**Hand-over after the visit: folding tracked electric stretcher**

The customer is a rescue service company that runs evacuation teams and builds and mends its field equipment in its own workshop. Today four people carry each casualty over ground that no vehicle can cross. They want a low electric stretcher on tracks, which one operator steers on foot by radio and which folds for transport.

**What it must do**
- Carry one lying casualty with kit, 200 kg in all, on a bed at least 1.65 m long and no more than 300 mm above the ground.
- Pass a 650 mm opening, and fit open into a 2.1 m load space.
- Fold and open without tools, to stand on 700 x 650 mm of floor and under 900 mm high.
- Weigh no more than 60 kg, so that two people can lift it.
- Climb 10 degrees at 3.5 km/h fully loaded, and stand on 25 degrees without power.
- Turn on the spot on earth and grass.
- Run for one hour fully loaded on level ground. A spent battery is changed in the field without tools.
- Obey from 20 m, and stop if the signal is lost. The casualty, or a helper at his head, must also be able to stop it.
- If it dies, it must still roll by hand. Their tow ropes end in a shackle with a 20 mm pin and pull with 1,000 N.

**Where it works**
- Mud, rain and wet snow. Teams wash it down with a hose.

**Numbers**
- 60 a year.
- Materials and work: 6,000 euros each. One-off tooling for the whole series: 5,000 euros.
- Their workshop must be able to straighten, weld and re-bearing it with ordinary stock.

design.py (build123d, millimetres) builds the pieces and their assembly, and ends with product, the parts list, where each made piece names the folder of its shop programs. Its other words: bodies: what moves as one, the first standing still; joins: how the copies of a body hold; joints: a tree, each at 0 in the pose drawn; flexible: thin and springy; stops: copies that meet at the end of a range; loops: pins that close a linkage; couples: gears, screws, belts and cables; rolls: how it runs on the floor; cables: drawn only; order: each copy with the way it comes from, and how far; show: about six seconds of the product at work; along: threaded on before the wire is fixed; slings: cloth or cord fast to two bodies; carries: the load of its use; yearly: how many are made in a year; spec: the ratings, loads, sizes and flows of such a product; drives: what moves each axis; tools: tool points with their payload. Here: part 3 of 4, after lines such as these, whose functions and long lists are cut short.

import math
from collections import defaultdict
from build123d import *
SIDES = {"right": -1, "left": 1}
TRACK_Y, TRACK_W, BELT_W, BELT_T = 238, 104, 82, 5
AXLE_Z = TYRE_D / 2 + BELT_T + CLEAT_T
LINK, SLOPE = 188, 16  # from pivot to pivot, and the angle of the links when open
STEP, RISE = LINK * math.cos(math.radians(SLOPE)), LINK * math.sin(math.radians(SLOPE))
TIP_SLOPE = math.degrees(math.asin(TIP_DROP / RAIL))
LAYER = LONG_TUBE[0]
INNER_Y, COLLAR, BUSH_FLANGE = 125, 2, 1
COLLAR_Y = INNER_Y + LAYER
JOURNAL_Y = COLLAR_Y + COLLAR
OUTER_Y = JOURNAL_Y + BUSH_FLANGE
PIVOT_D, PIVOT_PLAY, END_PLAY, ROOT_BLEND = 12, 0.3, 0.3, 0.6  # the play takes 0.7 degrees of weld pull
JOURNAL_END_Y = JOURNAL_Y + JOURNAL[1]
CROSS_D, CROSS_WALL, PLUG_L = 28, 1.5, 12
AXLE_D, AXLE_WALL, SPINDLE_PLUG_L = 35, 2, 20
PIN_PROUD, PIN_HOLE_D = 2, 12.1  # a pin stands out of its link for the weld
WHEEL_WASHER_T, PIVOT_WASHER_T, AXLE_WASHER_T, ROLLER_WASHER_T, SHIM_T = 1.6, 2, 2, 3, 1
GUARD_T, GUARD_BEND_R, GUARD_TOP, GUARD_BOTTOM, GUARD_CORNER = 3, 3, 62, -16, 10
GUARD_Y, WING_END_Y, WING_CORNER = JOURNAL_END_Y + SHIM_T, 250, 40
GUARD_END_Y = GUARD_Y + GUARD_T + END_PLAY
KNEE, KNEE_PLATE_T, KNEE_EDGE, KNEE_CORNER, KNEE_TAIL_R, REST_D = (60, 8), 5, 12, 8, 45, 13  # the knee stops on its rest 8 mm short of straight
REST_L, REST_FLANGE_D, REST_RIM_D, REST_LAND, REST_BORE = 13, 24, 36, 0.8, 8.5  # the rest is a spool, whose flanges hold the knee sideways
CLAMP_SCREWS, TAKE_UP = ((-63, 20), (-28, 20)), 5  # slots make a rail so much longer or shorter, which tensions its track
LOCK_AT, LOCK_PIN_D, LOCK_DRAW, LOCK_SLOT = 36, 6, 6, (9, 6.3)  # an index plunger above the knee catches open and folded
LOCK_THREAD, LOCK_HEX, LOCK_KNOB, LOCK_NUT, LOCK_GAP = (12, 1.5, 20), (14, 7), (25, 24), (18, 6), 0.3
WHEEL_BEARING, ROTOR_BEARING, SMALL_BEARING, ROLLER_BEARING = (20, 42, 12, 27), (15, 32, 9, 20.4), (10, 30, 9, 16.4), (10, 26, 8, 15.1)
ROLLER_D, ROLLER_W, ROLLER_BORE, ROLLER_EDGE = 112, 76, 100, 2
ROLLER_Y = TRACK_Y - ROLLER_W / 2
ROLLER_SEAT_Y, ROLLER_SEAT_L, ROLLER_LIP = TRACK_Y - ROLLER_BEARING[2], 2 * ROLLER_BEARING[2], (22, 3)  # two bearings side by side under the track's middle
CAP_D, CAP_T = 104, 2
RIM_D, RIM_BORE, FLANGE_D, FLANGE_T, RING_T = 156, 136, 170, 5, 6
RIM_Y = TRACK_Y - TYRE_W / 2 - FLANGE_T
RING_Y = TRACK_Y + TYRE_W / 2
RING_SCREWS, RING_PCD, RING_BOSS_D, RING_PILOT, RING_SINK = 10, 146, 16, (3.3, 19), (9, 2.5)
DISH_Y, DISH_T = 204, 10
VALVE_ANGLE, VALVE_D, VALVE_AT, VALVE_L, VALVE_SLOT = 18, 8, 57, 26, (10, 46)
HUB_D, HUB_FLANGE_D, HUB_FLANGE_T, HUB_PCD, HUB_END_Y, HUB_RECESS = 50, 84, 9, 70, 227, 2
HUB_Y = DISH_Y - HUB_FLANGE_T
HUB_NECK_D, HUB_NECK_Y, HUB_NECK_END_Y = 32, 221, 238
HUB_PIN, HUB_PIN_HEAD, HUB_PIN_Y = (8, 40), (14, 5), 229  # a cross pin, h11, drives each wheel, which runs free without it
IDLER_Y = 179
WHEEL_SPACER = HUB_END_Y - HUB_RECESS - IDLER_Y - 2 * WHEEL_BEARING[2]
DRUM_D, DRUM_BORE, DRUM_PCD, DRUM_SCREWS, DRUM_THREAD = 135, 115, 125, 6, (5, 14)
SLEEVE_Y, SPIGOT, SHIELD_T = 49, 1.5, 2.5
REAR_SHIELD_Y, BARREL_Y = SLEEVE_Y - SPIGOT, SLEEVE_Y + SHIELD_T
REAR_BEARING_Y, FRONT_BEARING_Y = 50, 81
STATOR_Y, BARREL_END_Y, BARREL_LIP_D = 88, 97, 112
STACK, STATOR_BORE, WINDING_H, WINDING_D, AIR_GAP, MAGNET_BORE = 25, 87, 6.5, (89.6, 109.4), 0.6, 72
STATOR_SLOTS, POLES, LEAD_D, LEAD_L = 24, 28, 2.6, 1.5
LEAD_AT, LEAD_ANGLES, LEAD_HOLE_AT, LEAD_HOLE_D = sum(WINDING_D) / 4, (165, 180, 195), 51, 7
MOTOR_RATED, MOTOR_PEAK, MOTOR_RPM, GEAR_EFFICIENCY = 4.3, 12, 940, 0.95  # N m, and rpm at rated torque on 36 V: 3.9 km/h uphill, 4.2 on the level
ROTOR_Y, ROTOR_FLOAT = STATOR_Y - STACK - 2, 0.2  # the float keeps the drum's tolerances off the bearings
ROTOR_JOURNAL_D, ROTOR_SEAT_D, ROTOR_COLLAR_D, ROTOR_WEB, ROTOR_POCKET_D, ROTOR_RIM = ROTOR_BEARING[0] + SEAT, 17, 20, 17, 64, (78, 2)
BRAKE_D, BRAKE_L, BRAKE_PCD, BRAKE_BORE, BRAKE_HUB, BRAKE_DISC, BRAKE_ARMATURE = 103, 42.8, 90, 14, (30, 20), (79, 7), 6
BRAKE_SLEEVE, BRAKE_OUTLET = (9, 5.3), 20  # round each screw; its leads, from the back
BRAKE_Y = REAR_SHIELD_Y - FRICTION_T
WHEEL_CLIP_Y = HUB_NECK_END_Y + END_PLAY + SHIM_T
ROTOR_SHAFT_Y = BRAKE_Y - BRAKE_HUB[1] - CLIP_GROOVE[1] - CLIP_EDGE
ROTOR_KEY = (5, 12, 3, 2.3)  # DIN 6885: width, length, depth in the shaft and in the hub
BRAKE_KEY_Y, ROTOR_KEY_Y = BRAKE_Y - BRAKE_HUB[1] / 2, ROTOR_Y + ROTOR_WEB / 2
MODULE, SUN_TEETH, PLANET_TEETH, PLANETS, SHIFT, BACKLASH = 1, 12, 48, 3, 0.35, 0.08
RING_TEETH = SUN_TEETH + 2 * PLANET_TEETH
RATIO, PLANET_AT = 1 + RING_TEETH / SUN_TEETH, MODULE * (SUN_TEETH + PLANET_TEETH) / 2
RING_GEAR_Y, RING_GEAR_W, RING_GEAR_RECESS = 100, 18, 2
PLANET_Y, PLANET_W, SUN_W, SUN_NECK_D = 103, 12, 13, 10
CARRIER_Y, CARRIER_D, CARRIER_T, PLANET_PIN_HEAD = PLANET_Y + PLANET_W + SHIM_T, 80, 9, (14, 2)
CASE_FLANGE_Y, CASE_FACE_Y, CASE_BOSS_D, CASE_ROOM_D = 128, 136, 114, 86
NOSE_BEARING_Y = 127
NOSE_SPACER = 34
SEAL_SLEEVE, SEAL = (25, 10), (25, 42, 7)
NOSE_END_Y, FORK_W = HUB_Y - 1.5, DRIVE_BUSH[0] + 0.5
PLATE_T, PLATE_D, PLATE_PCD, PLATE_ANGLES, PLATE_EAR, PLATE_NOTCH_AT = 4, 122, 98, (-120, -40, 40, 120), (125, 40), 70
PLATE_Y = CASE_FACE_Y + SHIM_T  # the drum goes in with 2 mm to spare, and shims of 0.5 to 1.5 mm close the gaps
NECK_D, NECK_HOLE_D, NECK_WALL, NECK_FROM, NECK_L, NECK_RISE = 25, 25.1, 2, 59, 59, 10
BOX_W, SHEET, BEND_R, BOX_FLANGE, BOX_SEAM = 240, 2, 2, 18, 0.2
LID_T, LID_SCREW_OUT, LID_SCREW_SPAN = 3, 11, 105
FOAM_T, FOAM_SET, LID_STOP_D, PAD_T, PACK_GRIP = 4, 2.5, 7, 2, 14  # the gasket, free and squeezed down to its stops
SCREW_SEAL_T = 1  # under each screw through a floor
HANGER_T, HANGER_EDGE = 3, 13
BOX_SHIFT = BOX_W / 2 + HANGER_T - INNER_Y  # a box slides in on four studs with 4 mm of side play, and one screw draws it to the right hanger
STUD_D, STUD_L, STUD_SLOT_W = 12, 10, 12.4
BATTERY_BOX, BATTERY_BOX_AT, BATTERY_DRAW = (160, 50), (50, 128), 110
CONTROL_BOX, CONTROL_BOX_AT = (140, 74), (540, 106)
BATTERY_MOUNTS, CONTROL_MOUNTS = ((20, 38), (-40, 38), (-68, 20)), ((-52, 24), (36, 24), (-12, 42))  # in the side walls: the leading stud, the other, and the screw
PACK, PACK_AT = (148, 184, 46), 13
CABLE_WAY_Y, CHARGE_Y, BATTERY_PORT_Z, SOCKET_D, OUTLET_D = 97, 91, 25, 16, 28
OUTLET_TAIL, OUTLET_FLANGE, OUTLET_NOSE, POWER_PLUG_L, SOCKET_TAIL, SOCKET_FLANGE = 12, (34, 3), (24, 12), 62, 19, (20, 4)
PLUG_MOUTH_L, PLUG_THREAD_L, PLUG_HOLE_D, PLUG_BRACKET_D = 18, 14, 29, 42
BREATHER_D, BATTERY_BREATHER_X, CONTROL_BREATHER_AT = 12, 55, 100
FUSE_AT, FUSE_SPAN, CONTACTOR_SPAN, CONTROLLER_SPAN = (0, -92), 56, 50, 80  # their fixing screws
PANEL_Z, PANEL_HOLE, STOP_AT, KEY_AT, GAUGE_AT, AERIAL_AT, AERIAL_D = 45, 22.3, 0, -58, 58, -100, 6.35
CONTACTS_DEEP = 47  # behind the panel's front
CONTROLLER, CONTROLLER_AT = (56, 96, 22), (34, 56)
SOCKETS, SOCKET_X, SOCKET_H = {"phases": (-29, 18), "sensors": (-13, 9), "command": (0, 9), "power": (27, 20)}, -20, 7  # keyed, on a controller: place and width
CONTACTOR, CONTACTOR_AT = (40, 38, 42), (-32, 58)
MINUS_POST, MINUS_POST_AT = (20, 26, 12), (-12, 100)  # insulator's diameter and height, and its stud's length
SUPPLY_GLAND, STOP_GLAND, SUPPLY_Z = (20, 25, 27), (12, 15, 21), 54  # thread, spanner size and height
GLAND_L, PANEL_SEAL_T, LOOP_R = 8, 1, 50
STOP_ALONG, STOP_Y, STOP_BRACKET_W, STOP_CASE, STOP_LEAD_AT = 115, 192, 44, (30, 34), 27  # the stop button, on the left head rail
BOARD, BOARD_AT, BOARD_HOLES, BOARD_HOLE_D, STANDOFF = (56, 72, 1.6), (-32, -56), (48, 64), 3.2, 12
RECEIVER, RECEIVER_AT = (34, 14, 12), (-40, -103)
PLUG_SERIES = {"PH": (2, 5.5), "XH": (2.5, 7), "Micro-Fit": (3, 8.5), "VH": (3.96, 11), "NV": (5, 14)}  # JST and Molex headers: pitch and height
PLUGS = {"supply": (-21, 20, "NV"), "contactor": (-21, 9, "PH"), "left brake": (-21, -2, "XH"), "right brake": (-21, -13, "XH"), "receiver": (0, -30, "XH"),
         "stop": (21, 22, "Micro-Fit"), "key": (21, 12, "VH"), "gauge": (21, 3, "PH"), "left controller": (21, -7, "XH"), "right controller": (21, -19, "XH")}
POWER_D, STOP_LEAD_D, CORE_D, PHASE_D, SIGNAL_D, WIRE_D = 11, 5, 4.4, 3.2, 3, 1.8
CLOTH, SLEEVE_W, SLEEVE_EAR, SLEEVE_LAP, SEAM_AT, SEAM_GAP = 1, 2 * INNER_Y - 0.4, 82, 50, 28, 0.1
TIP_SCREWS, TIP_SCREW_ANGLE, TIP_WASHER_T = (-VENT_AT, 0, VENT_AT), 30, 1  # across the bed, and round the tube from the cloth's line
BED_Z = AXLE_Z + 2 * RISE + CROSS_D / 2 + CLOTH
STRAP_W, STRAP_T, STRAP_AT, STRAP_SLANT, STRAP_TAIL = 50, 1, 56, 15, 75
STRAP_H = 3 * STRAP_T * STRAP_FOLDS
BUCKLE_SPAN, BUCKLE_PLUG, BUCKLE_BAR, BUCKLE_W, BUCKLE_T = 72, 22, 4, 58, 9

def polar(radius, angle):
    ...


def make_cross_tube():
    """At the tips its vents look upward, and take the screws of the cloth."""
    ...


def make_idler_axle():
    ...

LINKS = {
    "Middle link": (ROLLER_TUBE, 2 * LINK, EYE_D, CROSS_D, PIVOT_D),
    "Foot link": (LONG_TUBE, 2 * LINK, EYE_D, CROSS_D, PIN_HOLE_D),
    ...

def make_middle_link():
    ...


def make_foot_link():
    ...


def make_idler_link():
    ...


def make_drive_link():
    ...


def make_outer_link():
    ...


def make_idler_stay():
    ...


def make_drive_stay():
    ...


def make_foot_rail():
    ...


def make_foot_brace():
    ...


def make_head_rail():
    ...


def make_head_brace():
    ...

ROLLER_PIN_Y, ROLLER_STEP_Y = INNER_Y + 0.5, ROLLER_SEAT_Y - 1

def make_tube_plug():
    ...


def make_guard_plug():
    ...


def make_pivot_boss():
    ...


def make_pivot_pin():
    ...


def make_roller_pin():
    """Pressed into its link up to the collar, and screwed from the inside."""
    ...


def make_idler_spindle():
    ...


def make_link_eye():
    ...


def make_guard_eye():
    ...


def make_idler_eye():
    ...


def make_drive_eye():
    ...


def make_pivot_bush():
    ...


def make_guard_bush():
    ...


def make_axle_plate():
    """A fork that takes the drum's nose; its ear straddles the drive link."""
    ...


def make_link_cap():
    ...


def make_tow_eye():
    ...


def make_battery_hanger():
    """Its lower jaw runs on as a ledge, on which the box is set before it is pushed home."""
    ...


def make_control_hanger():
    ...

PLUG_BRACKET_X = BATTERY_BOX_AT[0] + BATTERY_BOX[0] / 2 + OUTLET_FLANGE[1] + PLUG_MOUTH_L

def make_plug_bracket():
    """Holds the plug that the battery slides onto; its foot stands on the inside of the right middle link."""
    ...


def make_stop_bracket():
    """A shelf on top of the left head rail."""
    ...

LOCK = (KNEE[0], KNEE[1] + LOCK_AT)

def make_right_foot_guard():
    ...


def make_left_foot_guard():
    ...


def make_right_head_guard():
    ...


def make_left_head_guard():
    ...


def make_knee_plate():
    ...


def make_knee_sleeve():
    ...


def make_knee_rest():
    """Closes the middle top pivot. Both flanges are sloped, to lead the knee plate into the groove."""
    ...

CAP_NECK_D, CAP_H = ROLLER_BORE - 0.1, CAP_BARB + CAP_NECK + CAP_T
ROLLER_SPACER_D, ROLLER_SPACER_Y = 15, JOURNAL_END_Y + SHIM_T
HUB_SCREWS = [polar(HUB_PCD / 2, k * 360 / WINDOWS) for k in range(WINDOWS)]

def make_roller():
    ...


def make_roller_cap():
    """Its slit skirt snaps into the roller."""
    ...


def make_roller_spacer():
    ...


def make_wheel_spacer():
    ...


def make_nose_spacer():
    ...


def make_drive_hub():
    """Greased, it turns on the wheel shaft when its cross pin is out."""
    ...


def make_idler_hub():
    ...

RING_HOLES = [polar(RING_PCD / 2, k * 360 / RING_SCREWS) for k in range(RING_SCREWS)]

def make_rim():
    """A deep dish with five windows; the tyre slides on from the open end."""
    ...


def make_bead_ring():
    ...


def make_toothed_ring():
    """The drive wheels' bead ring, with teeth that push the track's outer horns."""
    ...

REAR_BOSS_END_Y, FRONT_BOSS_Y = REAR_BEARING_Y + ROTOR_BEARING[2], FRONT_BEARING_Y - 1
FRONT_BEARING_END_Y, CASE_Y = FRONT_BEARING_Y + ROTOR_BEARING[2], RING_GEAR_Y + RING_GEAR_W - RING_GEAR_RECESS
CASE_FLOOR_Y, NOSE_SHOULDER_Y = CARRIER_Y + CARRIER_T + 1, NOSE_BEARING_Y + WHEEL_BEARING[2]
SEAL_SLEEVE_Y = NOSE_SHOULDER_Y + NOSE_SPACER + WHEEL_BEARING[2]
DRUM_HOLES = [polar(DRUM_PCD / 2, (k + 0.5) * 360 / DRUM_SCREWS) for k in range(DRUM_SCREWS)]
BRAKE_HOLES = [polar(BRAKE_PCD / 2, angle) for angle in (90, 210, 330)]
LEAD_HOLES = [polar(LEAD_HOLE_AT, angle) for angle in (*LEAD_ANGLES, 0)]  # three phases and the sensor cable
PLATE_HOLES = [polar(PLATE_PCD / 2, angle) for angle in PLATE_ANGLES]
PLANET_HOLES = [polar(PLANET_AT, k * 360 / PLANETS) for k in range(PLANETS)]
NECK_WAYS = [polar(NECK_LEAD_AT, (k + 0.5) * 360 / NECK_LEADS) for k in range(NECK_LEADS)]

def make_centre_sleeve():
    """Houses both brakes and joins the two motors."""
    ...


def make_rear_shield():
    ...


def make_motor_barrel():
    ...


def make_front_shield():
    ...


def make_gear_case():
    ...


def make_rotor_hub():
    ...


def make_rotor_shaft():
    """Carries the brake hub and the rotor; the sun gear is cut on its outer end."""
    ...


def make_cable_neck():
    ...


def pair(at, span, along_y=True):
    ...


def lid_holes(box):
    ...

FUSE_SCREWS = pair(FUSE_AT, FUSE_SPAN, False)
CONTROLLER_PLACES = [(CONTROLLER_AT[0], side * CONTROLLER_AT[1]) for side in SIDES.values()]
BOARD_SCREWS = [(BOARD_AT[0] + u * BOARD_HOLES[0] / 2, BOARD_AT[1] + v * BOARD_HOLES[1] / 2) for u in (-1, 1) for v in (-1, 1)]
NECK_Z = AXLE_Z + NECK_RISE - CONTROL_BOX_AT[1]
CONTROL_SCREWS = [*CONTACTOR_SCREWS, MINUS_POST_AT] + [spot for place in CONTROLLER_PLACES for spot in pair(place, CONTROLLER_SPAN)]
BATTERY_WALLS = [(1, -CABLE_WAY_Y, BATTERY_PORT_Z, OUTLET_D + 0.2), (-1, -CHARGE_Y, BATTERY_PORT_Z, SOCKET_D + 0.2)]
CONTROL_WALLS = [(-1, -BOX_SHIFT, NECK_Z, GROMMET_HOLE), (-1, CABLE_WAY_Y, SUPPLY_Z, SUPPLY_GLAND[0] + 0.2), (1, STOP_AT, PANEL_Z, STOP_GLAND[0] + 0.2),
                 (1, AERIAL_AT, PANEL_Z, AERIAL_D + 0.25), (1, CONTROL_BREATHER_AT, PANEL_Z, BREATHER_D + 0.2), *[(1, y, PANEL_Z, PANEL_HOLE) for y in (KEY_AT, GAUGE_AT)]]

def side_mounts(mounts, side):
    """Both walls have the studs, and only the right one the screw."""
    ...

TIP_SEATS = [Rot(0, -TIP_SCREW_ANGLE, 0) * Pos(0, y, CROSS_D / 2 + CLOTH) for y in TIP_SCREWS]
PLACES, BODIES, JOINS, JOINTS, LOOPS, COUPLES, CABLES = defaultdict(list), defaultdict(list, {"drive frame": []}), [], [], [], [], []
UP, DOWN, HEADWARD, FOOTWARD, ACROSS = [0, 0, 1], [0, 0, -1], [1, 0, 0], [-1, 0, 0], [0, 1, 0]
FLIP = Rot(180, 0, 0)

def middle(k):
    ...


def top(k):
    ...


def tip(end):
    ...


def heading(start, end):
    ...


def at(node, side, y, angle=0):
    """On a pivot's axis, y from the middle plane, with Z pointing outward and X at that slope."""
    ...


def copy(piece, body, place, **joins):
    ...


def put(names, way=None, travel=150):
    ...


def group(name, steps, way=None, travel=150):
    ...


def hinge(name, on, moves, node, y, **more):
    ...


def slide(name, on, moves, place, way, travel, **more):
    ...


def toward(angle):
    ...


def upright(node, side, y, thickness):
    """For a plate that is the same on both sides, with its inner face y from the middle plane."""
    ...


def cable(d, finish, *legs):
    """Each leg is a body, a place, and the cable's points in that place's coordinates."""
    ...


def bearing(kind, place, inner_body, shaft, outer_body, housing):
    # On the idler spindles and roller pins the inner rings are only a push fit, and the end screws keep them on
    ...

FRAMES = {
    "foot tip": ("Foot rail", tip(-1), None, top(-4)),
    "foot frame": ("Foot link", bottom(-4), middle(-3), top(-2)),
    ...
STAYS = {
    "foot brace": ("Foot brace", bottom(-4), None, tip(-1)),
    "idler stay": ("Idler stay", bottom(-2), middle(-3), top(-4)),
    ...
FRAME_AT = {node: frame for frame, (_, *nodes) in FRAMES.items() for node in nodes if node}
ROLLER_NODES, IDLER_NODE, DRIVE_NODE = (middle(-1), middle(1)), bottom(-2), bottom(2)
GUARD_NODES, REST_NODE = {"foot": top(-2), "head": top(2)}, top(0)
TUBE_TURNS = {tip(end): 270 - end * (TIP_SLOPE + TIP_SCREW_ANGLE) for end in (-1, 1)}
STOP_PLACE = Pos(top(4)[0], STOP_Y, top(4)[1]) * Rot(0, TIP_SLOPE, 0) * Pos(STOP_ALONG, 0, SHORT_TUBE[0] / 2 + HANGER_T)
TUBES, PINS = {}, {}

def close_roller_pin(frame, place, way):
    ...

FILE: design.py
def weld_frame(frame):
    """Two inner links with their pins and cross tubes, TIG welded in a jig that holds the journals; the roller pins go in after coating."""
    piece, first, mid, last = FRAMES[frame]
    angle, steps = heading(first, last), []
    for node in (last, first) if frame in ("foot tip", "idler frame") else (last,):
        tube, plug, plug_l = ("Idler axle", "Idler spindle", SPINDLE_PLUG_L) if node == IDLER_NODE else ("Cross tube", "Guard plug" if node in GUARD_NODES.values() else "Tube plug", PLUG_L)
        TUBES[node] = copy(tube, frame, at(node, 1, 0, TUBE_TURNS.get(node, 90)))
        ends = [put(TUBES[node])]
        for side in SIDES.values():
            PINS[node, side] = copy(plug, frame, at(node, side, COLLAR_Y - plug_l), weld=TUBES[node])
            ends.append(put(PINS[node, side], [0, side, 0]))
        steps += group(TUBES[node] + " with its ends", ends, UP if steps else None)
    for side in SIDES.values():
        out, inward = [0, side, 0], [0, -side, 0]
        link = copy(piece, frame, at(first, side, INNER_Y + LINKS[piece][0][0] / 2, angle), weld=[TUBES[node] for node in (first, last) if node in TUBES])
        steps.append(put(link, out))
        if first == DRIVE_NODE:
            cap = copy("Link cap", frame, at(first, side, INNER_Y + LAYER / 2, angle) * Pos(PLATE_NOTCH_AT, 0, 0) * Rot(0, 90, 0), weld=link)
            steps += [put(cap, out), put(copy("Axle plate", frame, at(first, side, PLATE_Y, angle), weld=link), out)]
        elif first not in TUBES:
            PINS[first, side] = copy("Pivot boss", frame, at(first, side, INNER_Y), weld=link)
            steps.append(put(PINS[first, side], out))
        if frame in ("drive frame", "middle frame"):
            place = upright(first, side, INNER_Y - HANGER_T, HANGER_T)
            steps.append(put(copy("Control hanger" if first == DRIVE_NODE else "Battery hanger", frame, place, weld=link), inward, 60))
        if (frame, side) == ("middle frame", SIDES["right"]):
            place = Plane.YZ.location * Pos(BOX_SHIFT - CABLE_WAY_Y, BATTERY_BOX_AT[1] + BATTERY_PORT_Z, PLUG_BRACKET_X)
            steps.append(put(copy("Plug bracket", frame, place, weld=link), inward, 60))
        if mid in ROLLER_NODES:
            PINS[mid, side] = copy("Roller pin", frame, at(mid, side, ROLLER_PIN_Y), press=link)
            steps += [put(PINS[mid, side], out), *close_roller_pin(frame, at(mid, side, INNER_Y) * FLIP, inward)]
        elif mid:
            PINS[mid, side] = copy("Pivot pin", frame, at(mid, side, INNER_Y - PIN_PROUD), weld=link)
            steps.append(put(PINS[mid, side], out))
    if first == IDLER_NODE:
        steps.append(put(copy("Tow eye", frame, at(first, 1, -PLATE_T / 2, 180), weld=TUBES[first]), FOOTWARD))
    return steps


def weld_stay(stay, word):
    """An outer link with its two eyes TIG welded on; the bushes go in after coating, and are greased."""
    piece, first, mid, last = STAYS[stay]
    side, body = SIDES[word], f"{word} {stay}"
    link = copy(piece, body, at(first, side, OUTER_Y + LAYER / 2, heading(first, last)))
    eyes, bushes = [], []
    for node in (first, last):
        kind = {IDLER_NODE: "Idler", DRIVE_NODE: "Drive", **dict.fromkeys(GUARD_NODES.values(), "Guard")}.get(node)
        eyes.append(copy(f"{kind or 'Link'} eye", body, at(node, side, OUTER_Y), weld=link))
        bushes.append(copy(f"{kind or 'Pivot'} bush", body, at(node, side, OUTER_Y if node in (IDLER_NODE, DRIVE_NODE) else JOURNAL_Y), press=eyes[-1]))
    if mid:
        bushes.append(copy("Pivot bush", body, at(mid, side, JOURNAL_Y), press=link))
    steps = [put(link), put(eyes, [0, side, 0])]
    if body == "left head rail":
        steps.append(put(copy("Stop bracket", body, STOP_PLACE * Pos(0, 0, -HANGER_T), weld=link), UP))
    return group(body, [*steps, put(bushes, [0, -side, 0])], [0, side, 0], 200)


def close_pivots(side):
    nodes = [node for node in FRAME_AT if node not in (*ROLLER_NODES, *GUARD_NODES.values(), REST_NODE, IDLER_NODE, DRIVE_NODE)]
    washers = [copy("Pivot washer", FRAME_AT[node], at(node, side, JOURNAL_END_Y)) for node in nodes]
    screws = [copy("Pivot screw", FRAME_AT[node], at(node, side, JOURNAL_END_Y + PIVOT_WASHER_T)) for node in nodes]
    return [put(washers, [0, side, 0]), put(screws, [0, side, 0])]


def hinge_tongs():
    """The first pivot that reaches a body is its joint; every further one closes a loop."""
    pivots = [(FRAME_AT[node], f"{word} {stay}", node, side) for word, side in SIDES.items() for stay, (_, *nodes) in STAYS.items() for node in nodes if node]
    pivots.sort(key=lambda pivot: pivot[2] != middle(3))
    reached = {"drive frame"}
    while pivots:
        frame, stay, node, side = pivots.pop(next(k for k, pivot in enumerate(pivots) if reached & set(pivot[:2])))
        y = side * (OUTER_Y + LAYER / 2)
        if {frame, stay} <= reached:
            LOOPS.append({"between": [frame, stay], "at": [node[0], y, node[1]], "axis": ACROSS})
        elif len(reached) == 1:
            hinge("fold", frame, stay, node, y, range=[0, FOLD], holds_by=["Lock pin-1", "Right head guard-1"], after={f"{word} lock": LOCK_DRAW for word in SIDES})
        else:
            on, moves = (frame, stay) if frame in reached else (stay, frame)
            hinge(moves + " pivot", on, moves, node, y)
        reached |= {frame, stay}


def fit_guard(word):
    """A push of about 120 N brings the knee down on its rest and pulls the track taut, and the lock snaps in; drawn and turned, its knob stays out for folding."""
    side = SIDES[word]
    out, inward = [0, side, 0], [0, -side, 0]
    foot, head, lock = f"{word} foot guard", f"{word} head guard", f"{word} lock pin"
    on = lambda spot, y: at((REST_NODE[0] + spot[0], REST_NODE[1] + spot[1]), side, y)
    halves = {half: copy(f"{word.capitalize()} {half} guard", f"{word} {half} guard", Pos(REST_NODE[0], side * GUARD_Y, REST_NODE[1])) for half in GUARD_NODES}
    for half, node in GUARD_NODES.items():
        hinge(f"{word} {half} guard pivot", FRAME_AT[node], f"{word} {half} guard", node, side * (GUARD_Y + GUARD_T / 2))
    LOOPS.append({"between": [foot, head], "at": list(on(KNEE, GUARD_Y + GUARD_T / 2).position), "axis": ACROSS})
    plate_y = GUARD_Y + GUARD_T
    plunger, seats = on(LOCK, plate_y + LOCK_GAP), [on(KNEE, GUARD_Y - END_PLAY) * FLIP, *[on(spot, GUARD_Y) * FLIP for spot in CLAMP_SCREWS]]
    slide(f"{word} lock", foot, lock, plunger, out, LOCK_DRAW)
    rail = [put(copy("Knee plate", foot, upright(REST_NODE, side, plate_y, KNEE_PLATE_T))), put(halves.values(), inward), put(copy("Knee sleeve", foot, on(KNEE, plate_y) * FLIP), inward),
            put([copy("Pivot washer", foot, seat) for seat in seats], inward), put([copy("Knee screw", foot, seat * Pos(0, 0, PIVOT_WASHER_T)) for seat in seats], inward),
            *group(lock, [put([copy("Lock body", foot, plunger), copy("Lock pin", lock, plunger), copy("Lock handle", lock, plunger)]),
                          put(copy("Lock nut", foot, on(LOCK, plate_y + KNEE_PLATE_T)), inward)], out)]
    ends = lambda piece, y: put([copy(piece, FRAME_AT[node], at(node, side, y)) for node in GUARD_NODES.values()], out)
    rest = [{"put": [copy("Knee rest", FRAME_AT[REST_NODE], at(REST_NODE, side, JOURNAL_END_Y))], "path": [[0, 0, -REST_D], [0, side * 60, 0]]},
            put(copy("Rest screw", FRAME_AT[REST_NODE], at(REST_NODE, side, JOURNAL_END_Y + REST_L)), out)]
    return [ends("Guard shim", JOURNAL_END_Y), *group(f"{word} guard rail", rail, out), ends("Guard washer", GUARD_END_Y), ends("Pivot screw", GUARD_END_Y + PIVOT_WASHER_T), *rest]


def fit_stop():
    """The stop button looks upward beside the casualty's head, where he or a helper can strike it."""
    body, up, down = "left head rail", toward(90 - TIP_SLOPE), toward(270 - TIP_SLOPE)
    return [put([copy("Stop button", body, STOP_PLACE), copy("Stop head", body, STOP_PLACE)], up),
            put(copy("Panel nut", body, STOP_PLACE * Pos(0, 0, -HANGER_T) * FLIP), down, 40), put(copy("Stop contacts", body, STOP_PLACE), down, 40)]

def build_drive(word, sleeve):
    """One motor with its brake and its gears in grease, stacked on the centre sleeve."""
    side, frame, rotor, wheel = SIDES[word], "drive frame", f"{word} rotor", f"{word} drive wheel"
    out, inward = [0, side, 0], [0, -side, 0]
    on = lambda y: at(DRIVE_NODE, side, y, SLOPE)
    key_at = lambda key, d, y: on(y) * Plane((d / 2 - key[2], 0, 0), x_dir=(0, 0, 1), z_dir=(1, 0, 0)).location
    radial = toward(SLOPE)
    hinge(f"{word} track", frame, wheel, DRIVE_NODE, side * (NOSE_SHOULDER_Y + NOSE_SPACER / 2))
    hinge(f"{word} motor", frame, rotor, DRIVE_NODE, side * ROTOR_KEY_Y)

    # "glue" between the drum's rings is anaerobic flange sealant, and the drum screws carry the load
    rear = copy("Rear shield", frame, on(REAR_SHIELD_Y), glue=sleeve)
    barrel = copy("Motor barrel", frame, on(BARREL_Y), glue=rear)
    front = copy("Front shield", frame, on(FRONT_BOSS_Y), glue=barrel)
    stator = [copy("Stator", frame, on(STATOR_Y) * FLIP, glue=barrel), copy("Windings", frame, on(STATOR_Y) * FLIP), copy("Hall board", frame, on(STATOR_Y) * FLIP)]
    shaft = copy("Rotor shaft", rotor, on(ROTOR_SHAFT_Y))
    hub = copy("Rotor hub", rotor, on(ROTOR_Y), press=shaft)
    magnets = copy("Magnet ring", rotor, on(ROTOR_Y), glue=hub)
    keys = [copy("Rotor key", rotor, key_at(ROTOR_KEY, d, y)) for d, y in ((ROTOR_SEAT_D, ROTOR_KEY_Y), (BRAKE_BORE, BRAKE_KEY_Y))]
    motor = [put(barrel), put(stator, inward),
             *group(f"{word} front shield", [put(front), put(bearing("Rotor bearing", on(FRONT_BEARING_Y), rotor, shaft, frame, front), inward)], out),
             *group(rotor, [put(shaft), put(keys[0], radial), *group(f"{word} magnets", [put(hub), put(magnets, inward)], out)], inward),
             *group(f"{word} rear shield", [put(rear), put([copy("Lead bush", frame, on(REAR_SHIELD_Y) * Pos(*hole), glue=rear) for hole in LEAD_HOLES], inward), put(bearing("Rotor bearing", on(REAR_BEARING_Y), rotor, shaft, frame, rear), out)], inward),
             put(copy("Friction plate", frame, on(BRAKE_Y)), inward), put(keys[1], radial),
             put([copy("Brake disc", rotor, on(BRAKE_Y) * FLIP), copy("Brake body", frame, on(BRAKE_Y) * FLIP)], inward),
             put(copy("Circlip", rotor, on(BRAKE_Y - BRAKE_HUB[1] - 1), snap=shaft), inward),
             put([copy("Brake screw", frame, on(BRAKE_Y - BRAKE_L) * Pos(*hole) * FLIP) for hole in BRAKE_HOLES], inward)]

    ring = copy("Ring gear", frame, on(RING_GEAR_Y), glue=front)
    case, carrier = copy("Gear case", frame, on(CASE_Y), glue=ring), copy("Wheel shaft", wheel, on(CARRIER_Y))
    SHAFTS[word], planets = carrier, [put(carrier)]
    for k, hole in enumerate(PLANET_HOLES, 1):
        body, seat_y = f"{word} planet {k}", PLANET_Y + PLANET_W - SMALL_BEARING[2]
        planet = copy("Planet", body, on(PLANET_Y) * Pos(*hole) * Rot(0, 0, 180 / PLANET_TEETH))
        pin = copy("Planet pin", wheel, on(seat_y - PLANET_PIN_HEAD[1]) * Pos(*hole), press=carrier)
        planets += [put(copy("Planet shim", wheel, on(PLANET_Y + PLANET_W) * Pos(*hole)), inward),
                    *group(body, [put(planet), put(bearing("Small bearing", on(seat_y) * Pos(*hole), wheel, pin, body, planet), out)], inward), put(pin, inward)]
        centre = (on(PLANET_Y + PLANET_W / 2) * Pos(*hole)).position
        hinge(body, wheel, body, (centre.X, centre.Z), centre.Y)
        COUPLES.append({"follows": body, "drive": f"{word} track", "ratio": -RING_TEETH / PLANET_TEETH, "between": [planet, ring], "planet": True})
    COUPLES.append({"follows": f"{word} motor", "drive": f"{word} track", "ratio": RATIO, "between": [shaft, planet], "planet": True})
    # The seal sleeve is pressed on with retaining compound, which also seals its bore
    gears = [put(case), put(bearing("Wheel bearing", on(NOSE_BEARING_Y), wheel, carrier, frame, case), inward),
             *group(f"{word} carrier", planets, inward), put(copy("Nose spacer", wheel, on(NOSE_SHOULDER_Y)), out),
             put(bearing("Wheel bearing", on(NOSE_SHOULDER_Y + NOSE_SPACER), wheel, carrier, frame, case), out),
             put(copy("Seal sleeve", wheel, on(SEAL_SLEEVE_Y), press=carrier), out), put(copy("Shaft seal", frame, on(NOSE_END_Y - SEAL[2]), press=case), out)]
    screws = [copy("Drum screw", frame, on(CASE_FLANGE_Y) * Pos(*hole)) for hole in DRUM_HOLES]
    DRIVES.append({"joint": f"{word} track", "by": [stator[0], magnets], "rated": math.floor(MOTOR_RATED * RATIO * GEAR_EFFICIENCY), "peak": round(MOTOR_PEAK * RATIO * GEAR_EFFICIENCY), "speed": 6 * MOTOR_RPM / RATIO, "brake": True})
    return [*group(f"{word} motor unit", motor, out), put(ring, out), *group(f"{word} gears", gears, out), put(screws, out)]


def build_drum():
    frame, mouth = "drive frame", Pos(DRIVE_NODE[0] + NECK_FROM, 0, AXLE_Z + NECK_RISE) * Rot(0, 90, 0)
    sleeve = copy("Centre sleeve", frame, at(DRIVE_NODE, 1, -SLEEVE_Y, SLOPE))
    neck = copy("Cable neck", frame, mouth, glue=sleeve)
    drum = [put(sleeve), put(neck, HEADWARD), *build_drive("right", sleeve), *build_drive("left", sleeve),
            {"put": [copy("Neck seal", frame, mouth * Pos(0, 0, NECK_L), glue=neck)], "in_place": "poured"}]
    steps = group("drum", drum, toward(180 + SLOPE), 200)
    for side in SIDES.values():
        steps += [put(copy("Drum shim", frame, at(DRIVE_NODE, side, CASE_FACE_Y, SLOPE)), toward(180 + SLOPE)),
                  put([copy("Plate screw", frame, at(DRIVE_NODE, side, PLATE_Y + PLATE_T, SLOPE) * Pos(*hole)) for hole in PLATE_HOLES], [0, side, 0])]
    return steps


def box_place(box_at):
    return Pos(box_at[0], BOX_SHIFT, box_at[1])


def on_side(box_at, mount, side, y):
    """At a mount, y outside a box's side wall."""
    return at((box_at[0] + mount[0], box_at[1] + mount[1]), side, BOX_W / 2 + side * BOX_SHIFT + y)


def on_wall(box, box_at, wall, y, z):
    """On the outside of a box's foot or head wall, with Z pointing out of it."""
    return box_place(box_at) * Plane((wall * box[0] / 2, y, z), x_dir=(0, 0, 1), z_dir=(wall, 0, 0)).location


def clinch_box(kind, body, box, box_at, mounts):
    # The nuts are self-clinching: the sheet flows into an undercut in their shanks, which is drawn as a plain press fit
    place = box_place(box_at)
    tray = copy(f"{kind} box", body, place)
    steps = [put(tray), put([copy("Lid nut", body, place * Pos(*hole, box[1] - SHEET) * FLIP, press=tray) for hole in lid_holes(box)], DOWN)]
    for side in SIDES.values():
        steps += [put([copy("Box nut", body, on_side(box_at, mount, side, -SHEET) * FLIP, press=tray) for mount in side_mounts(mounts, side)], [0, -side, 0], 30),
                  put([copy("Box stud", body, on_side(box_at, mount, side, 0)) for mount in mounts[:2]], [0, side, 0]),
                  put([copy("Stud screw", body, on_side(box_at, mount, side, STUD_L)) for mount in mounts[:2]], [0, side, 0])]
    return tray, [*steps, {"put": [copy(f"{kind} seams", body, place, glue=tray)], "in_place": "poured"}]


def close_box(kind, body, box, box_at):
    place = box_place(box_at) * Pos(0, 0, box[1] + FOAM_SET)
    lid = copy(f"{kind} lid", body, place)
    steps = [put(lid), put(copy(f"{kind} gasket", body, place * Pos(0, 0, -FOAM_T), glue=lid), DOWN),
             put([copy("Lid stop", body, place * Pos(*hole, -FOAM_SET)) for hole in lid_holes(box)], DOWN)]
    return [*group(lid + " with its gasket", steps, UP), put([copy("Box screw", body, place * Pos(*hole, LID_T)) for hole in lid_holes(box)], UP)]


def fix_box(screw, body, box_at, mounts):
    side = SIDES["right"]
    return put(copy(screw, body, on_side(box_at, mounts[2], side, HANGER_T)), [0, side, 0])


def screw_through_floor(kind, body, place, holes):
    seals = [copy(f"{kind} screw seal", body, place * Pos(*hole) * FLIP) for hole in holes]
    return [put(seals, DOWN), put([copy(f"{kind} screw", body, place * Pos(*hole, -SCREW_SEAL_T) * FLIP) for hole in holes], DOWN)]


def fit_in_wall(pieces, nut, body, place, way, seal=None):
    """Goes in from outside, over its flat seal if it brings none of its own, and takes its nut from inside."""
    steps = [put(copy(seal, body, place), way)] if seal else []
    return [*steps, put([copy(piece, body, place * Pos(0, 0, PANEL_SEAL_T if seal else 0)) for piece in pieces], way),
            put(copy(nut, body, place * Pos(0, 0, -SHEET) * FLIP), [-v for v in way], 20)]


def build_battery_box():
    """It is changed without tools: with its wing screw out, it slides footward off its plug and out of the hangers, and is lowered."""
    body, place = "middle frame", box_place(BATTERY_BOX_AT)
    tray, steps = clinch_box("Battery", body, BATTERY_BOX, BATTERY_BOX_AT, BATTERY_MOUNTS)
    outlet, inlet = (on_wall(BATTERY_BOX, BATTERY_BOX_AT, *hole[:3]) for hole in BATTERY_WALLS)
    plug = outlet * Pos(0, 0, OUTLET_FLANGE[1])
    pad = copy("Pack pad", body, place * Pos(0, PACK_AT, SHEET), glue=tray)
    steps += [*fit_in_wall(["Power outlet"], "Outlet nut", body, outlet, HEADWARD), *fit_in_wall(["Charge socket"], "Socket nut", body, inlet, FOOTWARD),
              *fit_in_wall(["Breather"], "Breather nut", body, place * Pos(BATTERY_BREATHER_X, -CABLE_WAY_Y) * FLIP, DOWN),
              put(copy("Socket cap", body, inlet * Pos(0, 0, SOCKET_FLANGE[1])), FOOTWARD),
              put(copy("Fuse holder", body, place * Pos(*FUSE_AT, SHEET)), UP), *screw_through_floor("Box", body, place, FUSE_SCREWS),
              put(pad, UP), put(copy("Battery pack", body, place * Pos(0, PACK_AT, SHEET + PAD_T), glue=pad), UP), *close_box("Battery", body, BATTERY_BOX, BATTERY_BOX_AT)]
    return [put(copy("Power plug", body, plug), FOOTWARD, 60), put(copy("Plug nut", body, plug * Pos(0, 0, PLUG_MOUTH_L + HANGER_T)), HEADWARD, 60),
            {"group": "battery", "steps": steps}, {"put": ["@battery"], "path": [[-BATTERY_DRAW, 0, 0], [0, 0, -BATTERY_DRAW]]}, fix_box("Wing screw", body, BATTERY_BOX_AT, BATTERY_MOUNTS)]


def build_control_box():
    """It slides onto the drum's neck open, and is closed when the leads are plugged in."""
    body, place = "drive frame", box_place(CONTROL_BOX_AT)
    floor = place * Pos(0, 0, SHEET)
    tray, steps = clinch_box("Control", body, CONTROL_BOX, CONTROL_BOX_AT, CONTROL_MOUNTS)
    panel = lambda y: on_wall(CONTROL_BOX, CONTROL_BOX_AT, 1, y, PANEL_Z)
    neck, supply = (on_wall(CONTROL_BOX, CONTROL_BOX_AT, *hole[:3]) for hole in CONTROL_WALLS[:2])
    steps += [put(copy("Grommet", body, neck, snap=tray), FOOTWARD), *fit_in_wall(["Supply gland"], "Gland nut", body, supply, FOOTWARD),
              put([*[copy("Controller", body, floor * Pos(*spot)) for spot in CONTROLLER_PLACES], copy("Contactor", body, floor * Pos(*CONTACTOR_AT)), copy("Minus post", body, floor * Pos(*MINUS_POST_AT))], UP),
              *screw_through_floor("Box", body, place, CONTROL_SCREWS),
              put(copy("Receiver", body, floor * Pos(*RECEIVER_AT), glue=tray), [0, 1, 1]),
              put([copy("Standoff", body, floor * Pos(*hole)) for hole in BOARD_SCREWS], UP),
              *screw_through_floor("Board", body, place, BOARD_SCREWS),
              put(copy("Mixer board", body, floor * Pos(*BOARD_AT, STANDOFF)), UP),
              put([copy("Board screw", body, floor * Pos(*hole, STANDOFF + BOARD[2])) for hole in BOARD_SCREWS], UP),
              *fit_in_wall(["Breather"], "Breather nut", body, panel(CONTROL_BREATHER_AT), HEADWARD),
              *fit_in_wall(["Stop gland"], "Stop gland nut", body, panel(STOP_AT), HEADWARD),
              *fit_in_wall(["Key switch", "Key lock"], "Panel nut", body, panel(KEY_AT), HEADWARD, "Panel seal"),
              *fit_in_wall(["Battery gauge"], "Panel nut", body, panel(GAUGE_AT), HEADWARD, "Panel seal"),
              *fit_in_wall(["Aerial"], "Aerial nut", body, panel(AERIAL_AT), HEADWARD, "Aerial seal"),
              put(copy("Key contacts", body, panel(KEY_AT) * Pos(0, 0, PANEL_SEAL_T)), UP)]
    return [*group("controls", steps, HEADWARD, 350), fix_box("Hanger screw", body, CONTROL_BOX_AT, CONTROL_MOUNTS), *close_box("Control", body, CONTROL_BOX, CONTROL_BOX_AT)]


def fit_roller(word, node):
    """The end washer seats on the pin, so that bearings, spacer and pivot keep their end play."""
    side, frame, pin = SIDES[word], FRAME_AT[node], PINS[node, SIDES[word]]
    body, out = f"{word} {'head' if node[0] > 0 else 'foot'} roller", [0, side, 0]
    hinge(body, frame, body, node, side * TRACK_Y)
    roller = copy("Roller", body, at(node, side, ROLLER_Y))
    RIDERS[word].append((body, roller))
    steps = [put(roller), *[put(bearing("Roller bearing", at(node, side, y), frame, pin, body, roller), out) for y in (ROLLER_SEAT_Y, TRACK_Y)]]
    return [put(copy("Roller shim", frame, at(node, side, JOURNAL_END_Y)), out), put(copy("Roller spacer", frame, at(node, side, ROLLER_SPACER_Y)), out), *group(body, steps, out),
            *close_roller_pin(frame, at(node, side, ROLLER_SEAT_Y + ROLLER_SEAT_L), out),
            put(copy("Roller cap", body, at(node, side, ROLLER_Y + ROLLER_W + CAP_T - CAP_H), snap=roller), out)]


def fit_drive_hub(word):
    """With its pin pulled by hand the wheel is free of gears and brake, so that a dead machine can be pushed or towed."""
    side, wheel = SIDES[word], f"{word} drive wheel"
    out, on = [0, side, 0], lambda y: at(DRIVE_NODE, side, y, SLOPE)
    hub, head = copy("Drive hub", wheel, on(HUB_Y)), on(HUB_PIN_Y) * Rot(0, -90, 0) * Pos(0, 0, HUB_NECK_D / 2) * Rot(0, 0, 90)
    pin = copy("Hub pin", wheel, head)
    return [put(hub, out), put(copy("Hub shim", wheel, on(WHEEL_CLIP_Y - SHIM_T)), out), put(copy("Wheel circlip", wheel, on(WHEEL_CLIP_Y), snap=SHAFTS[word]), out),
            put([pin, copy("Hub clip", wheel, head, crimp=pin, snap=hub)], toward(180 + SLOPE))]


def fit_wheel(word, node):
    side, frame, out = SIDES[word], FRAME_AT[node], [0, SIDES[word], 0]
    body = f"{word} {'drive' if node == DRIVE_NODE else 'idler'} wheel"
    on = lambda y: at(node, side, y, SLOPE)
    if node == DRIVE_NODE:
        steps = fit_drive_hub(word)
    else:
        hub, outer_y = copy("Idler hub", body, on(IDLER_Y)), IDLER_Y + WHEEL_BEARING[2] + WHEEL_SPACER
        hinge(f"{word} idler", frame, body, node, side * (outer_y - WHEEL_SPACER / 2))
        steps = group(f"{word} idler hub", [put(hub), put(bearing("Wheel bearing", on(IDLER_Y), frame, PINS[node, side], body, hub), [0, -side, 0]),
                                            put(copy("Wheel spacer", frame, on(outer_y - WHEEL_SPACER)), out), put(bearing("Wheel bearing", on(outer_y), frame, PINS[node, side], body, hub), out)], out)
        steps += [put(copy("Axle washer", frame, on(HUB_END_Y - HUB_RECESS)), out), put(copy("Axle screw", frame, on(HUB_END_Y - HUB_RECESS + AXLE_WASHER_T)), out)]
    TYRES[word, node] = copy("Tyre", body, on(TRACK_Y) * Rot(0, 0, VALVE_ANGLE))
    rim, studs = copy("Rim", body, on(RIM_Y)), [Pos(*hole) for hole in HUB_SCREWS]
    wheel = [put(rim), put([copy("Dish sleeve", body, on(DISH_Y) * stud, press=rim) for stud in studs], out), put(TYRES[word, node], out), put(copy("Toothed ring" if node == DRIVE_NODE else "Bead ring", body, on(RING_Y)), out),
             put([copy("Ring screw", body, on(RING_Y + RING_T - RING_SINK[1]) * Pos(*hole)) for hole in RING_HOLES], out)]
    return [*steps, *group(body, wheel, out), put([copy("Wheel washer", body, on(DISH_Y + DISH_T) * stud) for stud in studs], out),
            put([copy("Wheel screw", body, on(DISH_Y + DISH_T + WHEEL_WASHER_T) * stud) for stud in studs], out)]


def fit_track(word):
    """The tyre, at 2 bar, grips the track by friction, and the toothed ring pushes its horns once their play is used up. The guard rail's length is set for about 500 N in each run."""
    steps = [step for node in ROLLER_NODES for step in fit_roller(word, node)] + fit_wheel(word, IDLER_NODE) + fit_wheel(word, DRIVE_NODE)
    track = copy("Track", "drive frame", Pos(0, SIDES[word] * TRACK_Y, AXLE_Z))
    for joint, rider in [(f"{word} idler", TYRES[word, IDLER_NODE]), *RIDERS[word]]:
        COUPLES.append({"follows": joint, "drive": f"{word} track", "between": [rider, TYRES[word, DRIVE_NODE]], "belt": track})
    return [*steps, {"put": [track], "in_place": "wound"}]  # it is endless, and looped on with the tongs a little closed


def sew_bed():
    """Panels, sleeves and straps are sewn flat; each strap goes through a sleeve's ear. The sleeves close round the cross tubes by hook and loop, so that the bed comes off."""
    turned = lambda node, back, slope=0: Pos(node[0], 0, node[1]) * Rot(0, 0, 180 * back) * Rot(0, -slope, 0)
    nodes, sleeves, tapes, screws = [tip(-1), *[top(k) for k in range(-4, 5, 2)], tip(1)], [], [], []
    for node in nodes:
        frame, at_tip = FRAME_AT[node], node in TUBE_TURNS
        place = turned(node, node[0] > 3 * STEP, TIP_SLOPE * at_tip)
        sleeves.append(copy("Tip sleeve" if at_tip else "Bed sleeve", frame, place))
        tapes.append(copy("Sleeve tape", frame, place, sew=sleeves[-1]))
        if at_tip:
            screws += [put([copy(piece, frame, place * seat * Pos(0, 0, rise)) for seat in TIP_SEATS], toward(TUBE_TURNS[node] - 180), 40) for piece, rise in (("Tip washer", 0), ("Tip screw", TIP_WASHER_T))]
    panels, straps, buckles = [copy("Tip panel", "foot tip", turned(top(-4), False), sew=sleeves[:2])], [], []
    for k, node in enumerate(nodes[1:5], 1):
        frame = FRAME_AT[node]
        panels.append(copy("Bed panel" if k < 4 else "Short panel", frame, Pos(node[0] + SEAM_AT, 0, BED_Z), sew=sleeves[k:k + 2]))
        SLINGS.append([panels[-1], frame, FRAME_AT[nodes[k + 1]]])
        if k > 1:
            place = Pos(node[0] + STRAP_AT, 0, BED_Z + CLOTH) * Rot(0, 0, -90)
            bar = lambda turn: place * Rot(0, 0, turn) * Pos(-BUCKLE_SPAN / 2, 0, STRAP_H + STRAP_T + BUCKLE_BAR / 2)
            halves = [copy("Buckle socket", frame, bar(180)), copy("Buckle plug", frame, bar(0))]
            straps.append(copy("Strap", frame, place, sew=panels[-1], tie=halves))
            buckles += [{"put": [half], "along": straps[-1]} for half in halves]
    panels.append(copy("Tip panel", "drive frame", turned(top(4), True), sew=sleeves[5:]))
    SLINGS.append([panels[-1], "drive frame", "head tip"])
    seams = [step for panel, sleeve in zip(panels, sleeves[1:]) for step in (put(panel, UP), put(sleeve, DOWN))]
    bed = [put(sleeves[0]), *seams, put(tapes, ACROSS, 2 * SLEEVE_W), put(straps, UP)]
    return [{"group": "bed", "steps": bed}, {"put": ["@bed"], "in_place": "wound"}, *screws, *buckles]


FOLD = round(2 * (math.degrees(math.acos(ROLLER_D / 2 / LINK)) - SLOPE), 1)  # until the rollers meet
DRIVES, SLINGS, SHAFTS, TYRES, RIDERS = [], [], {}, {}, defaultdict(list)
hinge_tongs()
ORDER = [*group("drive frame", weld_frame("drive frame")), *build_drum(), *build_control_box()]
for stay, frame in (("head stay", "middle frame"), ("head rail", "head tip"), ("drive stay", "idler frame"), ("foot stay", "foot frame"), ("idler stay", "foot tip")):
    ORDER += weld_stay(stay, "right") + group(frame, weld_frame(frame), ACROSS, 600)
ORDER += weld_stay("foot brace", "right") + close_pivots(-1) + [step for stay in STAYS for step in weld_stay(stay, "left")] + close_pivots(1)
ORDER += fit_stop() + fit_guard("right") + fit_guard("left") + fit_track("right") + fit_track("left") + sew_bed() + build_battery_box()


# Supply rails
#   36 V, 50 A   pack with its protection board > 50 A fuse > outlet and plug > 2 x 6 mm2 cable in a loop over the drum > contactor and minus post > both controllers
#   36 V, 3 A    contactor's live stud > fuse on the mixer board > key switch > gauge and 5 V converter
#   36 V, 1.5 A  key switch > stop button > contactor coil and both brakes: the button opens the contactor and lets the brakes close
#   5 V, 0.5 A   converter on the mixer board > its processor and the receiver
#   41 V, 4 A    charge socket, two contacts a pole > the pack's fused charge port; the last volt, 50 Wh, is left for braking downhill
# Drivers and inputs
#   motors       one controller each, 15 A rated and 42 A peak in the phases, 25 A at most from the pack; three 2.5 mm2 wires through the neck and the rear shield
#   Hall boards  the same controllers, which hold each track to its speed, and downhill feed up to 6 A each into the pack; one six-core cable each, with the winding thermistor
#   brakes       one MOSFET on the mixer board, pulsed to a mean of 24 V, 2 x 1.04 A; a two-core cable each through the neck
#   contactor    a second MOSFET, 0.06 A
#   stop button  in series with both MOSFETs' loads; a two-core cable through the box's head wall
#   controllers  speed and direction from the mixer board, a three-core cable each
#   receiver     throttle and steering to the mixer board; without pulses it stops and brakes

IN_BATTERY, IN_CONTROLS = ("middle frame", box_place(BATTERY_BOX_AT)), ("drive frame", box_place(CONTROL_BOX_AT))


def wire_battery():
    wall, side = BATTERY_BOX[0] / 2, PACK_AT - PACK[1] / 2
    y, z, fuse = -CABLE_WAY_Y, BATTERY_PORT_Z, FUSE_SPAN / 2 + 7
    outlet, inlet = wall - OUTLET_TAIL, SOCKET_TAIL - wall
    cable(CORE_D, "red plastic", (*IN_BATTERY, (-42, side, 36), (-44, side - 6, 34), (-48, y + 7, 22), (-fuse - 6, FUSE_AT[1], 12), (-fuse, FUSE_AT[1], 12)))
    cable(CORE_D, "red plastic", (*IN_BATTERY, (fuse, FUSE_AT[1], 12), (fuse + 8, FUSE_AT[1], 13), (outlet - 10, y, z - 4), (outlet, y, z - 4)))
    cable(CORE_D, "black plastic", (*IN_BATTERY, (30, side, 38), (32, side - 6, 38), (44, y + 2, 33), (outlet - 10, y, z + 4), (outlet, y, z + 4)))
    cable(SIGNAL_D, "black rubber", (*IN_BATTERY, (inlet, -CHARGE_Y, z), (inlet + 5, -CHARGE_Y - 1, z + 1), (inlet + 7, -CHARGE_Y - 2, 34), (inlet + 1, side - 5, 42), (inlet + 1, side, 42)))


def wire_supply():
    """From the right side to the left in an S, whose two bends only curl further as the tongs fold, and then over the drum."""
    plug, gland = BATTERY_BOX[0] / 2 + OUTLET_FLANGE[1] + POWER_PLUG_L, -CONTROL_BOX[0] / 2 - SUPPLY_GLAND[2]
    y, z, lie = CABLE_WAY_Y, BATTERY_PORT_Z, DRUM_D / 2 + POWER_D / 2 + 1
    quarter = [polar(LOOP_R, angle) for angle in (90, 60, 30, 0)]
    bends = [(plug + u, LOOP_R - y - v, z) for u, v in quarter] + [(plug + 2 * LOOP_R - u, y - LOOP_R + v, z + 8 + (LOOP_R - u) / 3) for u, v in quarter[::-1]]
    over_drum = [(u, y + BOX_SHIFT, v) for u, v in (polar(lie, angle) for angle in (110, 90, 66, 42))]
    cable(POWER_D, "black rubber", (*IN_BATTERY, (plug - 16, -y, z), *bends[:4]), ("drive frame", IN_BATTERY[1], *bends[4:]), ("drive frame", Pos(DRIVE_NODE[0], 0, AXLE_Z), *over_drum),
          (*IN_CONTROLS, (gland - 14, y, SUPPLY_Z + 2.5), (gland, y, SUPPLY_Z), (gland + 8, y, SUPPLY_Z), (GLAND_L - CONTROL_BOX[0] / 2, y, SUPPLY_Z)))


def wire_stop():
    """In under the head rail, and in a bow to the box."""
    wall, outlet = CONTROL_BOX[0] / 2, 3 * STOP_CASE[0] / 4
    cable(STOP_LEAD_D, "black rubber", ("left head rail", STOP_PLACE, *[(0, -y, -STOP_LEAD_AT) for y in (outlet, STOP_Y - OUTER_Y, STOP_Y - INNER_Y + 10)], (-20, CABLE_WAY_Y - STOP_Y - 30, -STOP_LEAD_AT)),
          (*IN_CONTROLS, (wall + 90, STOP_AT + 10, PANEL_Z + 10), *[(wall + x, STOP_AT, PANEL_Z) for x in (STOP_GLAND[2] + 10, STOP_GLAND[2], -GLAND_L)]))


def from_plug(name, pin=0):
    u, v, series = PLUGS[name]
    pitch, height = PLUG_SERIES[series]
    x, y, z = BOARD_AT[0] + u, BOARD_AT[1] + v + pitch / 2 * pin, SHEET + STANDOFF + BOARD[2] + height
    return [(x, y, z), (x, y + 2 * pin, z + 10)]


def to_socket(side, name, pin=0):
    x, y, z = CONTROLLER_AT[0] + SOCKET_X, side * CONTROLLER_AT[1] + SOCKETS[name][0] + 5 * pin, SHEET + CONTROLLER[2] + SOCKET_H
    return [(x - 12, y, z + 17), (x - 1, y, z + 8), (x, y, z)]


def wire_controls():
    x, y, z = GLAND_L - CONTROL_BOX[0] / 2, CABLE_WAY_Y, SUPPLY_Z
    (live, row), (switched, _) = pair(CONTACTOR_AT, CONTACTOR[0] / 2, False)
    stud, high, block = SHEET + CONTACTOR[2], CONTROL_BOX[1] - 12, CONTROL_BOX[0] / 2 + PANEL_SEAL_T - CONTACTS_DEEP
    post = (*MINUS_POST_AT, SHEET + sum(MINUS_POST[1:]))
    wire = lambda d, colour, *points: cable(d, colour + " plastic", (*IN_CONTROLS, *points))
    wire(CORE_D, "red", (x, y - 2.5, z), (x + 10, y - 6, z), (live, row + 18, stud + 6), (live, row, stud))
    wire(CORE_D, "black", (x, y + 2.5, z), (x + 12, y + 3, z), (post[0] - 14, post[1], post[2] + 3), post)
    for word, side in SIDES.items():
        wire(CORE_D, "red", (switched, row, stud), (switched + 6, row + 8 * side, stud + 6), *to_socket(side, "power", -1))
        wire(CORE_D, "black", post, (post[0] + 4, post[1] - 6, post[2] + 10), *to_socket(side, "power", 1))
        wire(SIGNAL_D, "grey", *from_plug(f"{word} controller"), *to_socket(side, "command"))
    wire(WIRE_D, "red", *from_plug("supply", -1), (live - 8, 10, stud + 8), (live, row - 14, stud + 4), (live, row, stud))
    wire(WIRE_D, "black", *from_plug("supply", 1), (live - 14, 20, high - 4), (post[0] - 16, post[1] - 18, high - 4), post)
    wire(SIGNAL_D, "grey", *from_plug("contactor"), (live - 18, -38, high - 20), (live - 18, -10, high - 8), (live - 6, 22, stud), (CONTACTOR_AT[0], row - 30, 26), (CONTACTOR_AT[0], row - CONTACTOR[0] / 2, 24))
    for name, face, middle_y, half in (("stop", CONTROL_BOX[0] / 2 - GLAND_L, STOP_AT, WIRE_D / 2), ("key", block, KEY_AT, 14)):
        for pin, colour in ((-1, "red"), (1, "orange")):
            wire(WIRE_D, colour, *from_plug(name, pin), *[(face - gap, middle_y + half * pin, PANEL_Z) for gap in (18, 6, 0)])
    wire(SIGNAL_D, "grey", *from_plug("gauge"), (0, -10, high), (block, GAUGE_AT - 12, high - 6), (block + 24, GAUGE_AT, PANEL_Z), (block + 34, GAUGE_AT, PANEL_Z))
    x, y, z = *RECEIVER_AT, SHEET + RECEIVER[2]
    wire(SIGNAL_D, "grey", *from_plug("receiver"), (x, y + 8, z + 28), (x, y, z + 16), (x, y, z))
    wire(WIRE_D, "grey", (x + 12, y, z), (x + 14, y, z + 12), (0, AERIAL_AT - 4, PANEL_Z - 3), (block + 20, AERIAL_AT, PANEL_Z), (block + 37, AERIAL_AT, PANEL_Z))

def wire_motor(word):
    """Phases, sensors and brake: round the brake inside the centre sleeve, out through the neck, and to their plugs."""
    side, frame = SIDES[word], "drive frame"
    drum, neck = (frame, at(DRIVE_NODE, side, 0, SLOPE)), (frame, Pos(DRIVE_NODE[0], 0, AXLE_Z + NECK_RISE))
    ring, clear_of_neck = (BRAKE_D + DRUM_BORE) / 4, (-40, side * 8, NECK_Z + 5)
    ahead = side * (SLOPE - math.degrees(math.atan2(NECK_RISE, NECK_FROM)))

    def through_neck(k):
        z, y = NECK_WAYS[k]
        return (*neck, *[(NECK_FROM + x, side * y, z) for x in (3, NECK_L / 2, NECK_L, NECK_L + 3)])

    def past_shield(angle, start):
        return [(*polar(r, angle), y) for r, y in ((LEAD_AT, start), (LEAD_HOLE_AT - 0.3, BARREL_Y + SPIGOT), (LEAD_HOLE_AT + 0.3, REAR_SHIELD_Y - 1), (ring - 0.5, BRAKE_Y - BRAKE_DISC[1] - 2))]

    lead_y = STATOR_Y - STACK - WINDING_H
    for k, (angle, colour) in enumerate(zip(LEAD_ANGLES, ("yellow", "green", "blue"))):
        lane, turns = 7 + 5 * k, range(round(side * (ahead - angle) % 360) - 15, 30, -20)
        way = [*past_shield(angle, lead_y - LEAD_L), (*polar(ring + 1, angle), lane + 10), *[(*polar(ring + 3, ahead - side * turn), lane) for turn in turns], (*polar(ring, ahead - side * 18), lane / 2)]
        cable(PHASE_D, colour + " plastic", (*drum, *way), through_neck(k), (*IN_CONTROLS, clear_of_neck, *to_socket(side, "phases", k - 1)))
    way = [*past_shield(0, lead_y - 2.5), (*polar(ring, ahead * 1.5), 26), (*polar(ring, ahead * 1.5), 13)]
    cable(SIGNAL_D, "grey plastic", (*drum, *way), through_neck(3), (*IN_CONTROLS, clear_of_neck, *to_socket(side, "sensors")))
    outlet = BRAKE_Y - BRAKE_L + BRAKE_OUTLET
    x, y, z = from_plug(f"{word} brake")[1]
    cable(SIGNAL_D, "black rubber", (*drum, (ring - 1, 0, outlet - 3), (ring, 0, outlet - 8), (*polar(ring + 2, ahead), 6)), through_neck(4),
          (*IN_CONTROLS, (x + 8, -12, NECK_Z + 4), (x + 2, y + 8, z + 9), *from_plug(f"{word} brake")[::-1]))


wire_battery()
wire_supply()
wire_stop()
wire_controls()
wire_motor("right")
wire_motor("left")


def placed(name, shape):
    return [place * shape for place in PLACES[name]]


if __name__ == "__main__":
    assembly = Compound(children=[
        *placed("Cross tube", make_cross_tube()),  # Cross tube
        *placed("Idler axle", make_idler_axle()),  # Idler axle
        *placed("Middle link", make_middle_link()),  # Middle link
        *placed("Foot link", make_foot_link()),  # Foot link
        *placed("Idler link", make_idler_link()),  # Idler link
        *placed("Drive link", make_drive_link()),  # Drive link
        *placed("Outer link", make_outer_link()),  # Outer link
        *placed("Idler stay", make_idler_stay()),  # Idler stay
        *placed("Drive stay", make_drive_stay()),  # Drive stay
        *placed("Foot rail", make_foot_rail()),  # Foot rail
        *placed("Foot brace", make_foot_brace()),  # Foot brace
        *placed("Head rail", make_head_rail()),  # Head rail
        *placed("Head brace", make_head_brace()),  # Head brace
        *placed("Tube plug", make_tube_plug()),  # Tube plug
        *placed("Guard plug", make_guard_plug()),  # Guard plug
        *placed("Pivot boss", make_pivot_boss()),  # Pivot boss
        *placed("Pivot pin", make_pivot_pin()),  # Pivot pin
        *placed("Roller pin", make_roller_pin()),  # Roller pin
        *placed("Idler spindle", make_idler_spindle()),  # Idler spindle
        *placed("Link eye", make_link_eye()),  # Link eye
        *placed("Guard eye", make_guard_eye()),  # Guard eye
        *placed("Idler eye", make_idler_eye()),  # Idler eye
        *placed("Drive eye", make_drive_eye()),  # Drive eye
        *placed("Axle plate", make_axle_plate()),  # Axle plate
        *placed("Link cap", make_link_cap()),  # Link cap
        *placed("Tow eye", make_tow_eye()),  # Tow eye
        *placed("Stop bracket", make_stop_bracket()),  # Stop bracket
        *placed("Plug bracket", make_plug_bracket()),  # Plug bracket
        *placed("Battery hanger", make_battery_hanger()),  # Battery hanger
        *placed("Control hanger", make_control_hanger()),  # Control hanger
        *placed("Pivot bush", make_pivot_bush()),  # Pivot bush
        *placed("Guard bush", make_guard_bush()),  # Guard bush
        *placed("Right foot guard", make_right_foot_guard()),  # Right foot guard
        *placed("Left foot guard", make_left_foot_guard()),  # Left foot guard
        *placed("Right head guard", make_right_head_guard()),  # Right head guard
        *placed("Left head guard", make_left_head_guard()),  # Left head guard
        *placed("Knee plate", make_knee_plate()),  # Knee plate
        *placed("Knee sleeve", make_knee_sleeve()),  # Knee sleeve
        *placed("Knee rest", make_knee_rest()),  # Knee rest
        *placed("Roller", make_roller()),  # Roller
        *placed("Roller cap", make_roller_cap()),  # Roller cap
        *placed("Roller spacer", make_roller_spacer()),  # Roller spacer
        *placed("Wheel spacer", make_wheel_spacer()),  # Wheel spacer
        *placed("Nose spacer", make_nose_spacer()),  # Nose spacer
        *placed("Drive hub", make_drive_hub()),  # Drive hub
        *placed("Idler hub", make_idler_hub()),  # Idler hub
        *placed("Rim", make_rim()),  # Rim
        *placed("Bead ring", make_bead_ring()),  # Bead ring
        *placed("Toothed ring", make_toothed_ring()),  # Toothed ring
        *placed("Centre sleeve", make_centre_sleeve()),  # Centre sleeve
        *placed("Rear shield", make_rear_shield()),  # Rear shield
        *placed("Motor barrel", make_motor_barrel()),  # Motor barrel
        *placed("Front shield", make_front_shield()),  # Front shield
        *placed("Gear case", make_gear_case()),  # Gear case
        *placed("Cable neck", make_cable_neck()),  # Cable neck
        *placed("Rotor hub", make_rotor_hub()),  # Rotor hub
        *placed("Rotor shaft", make_rotor_shaft()),  # Rotor shaft
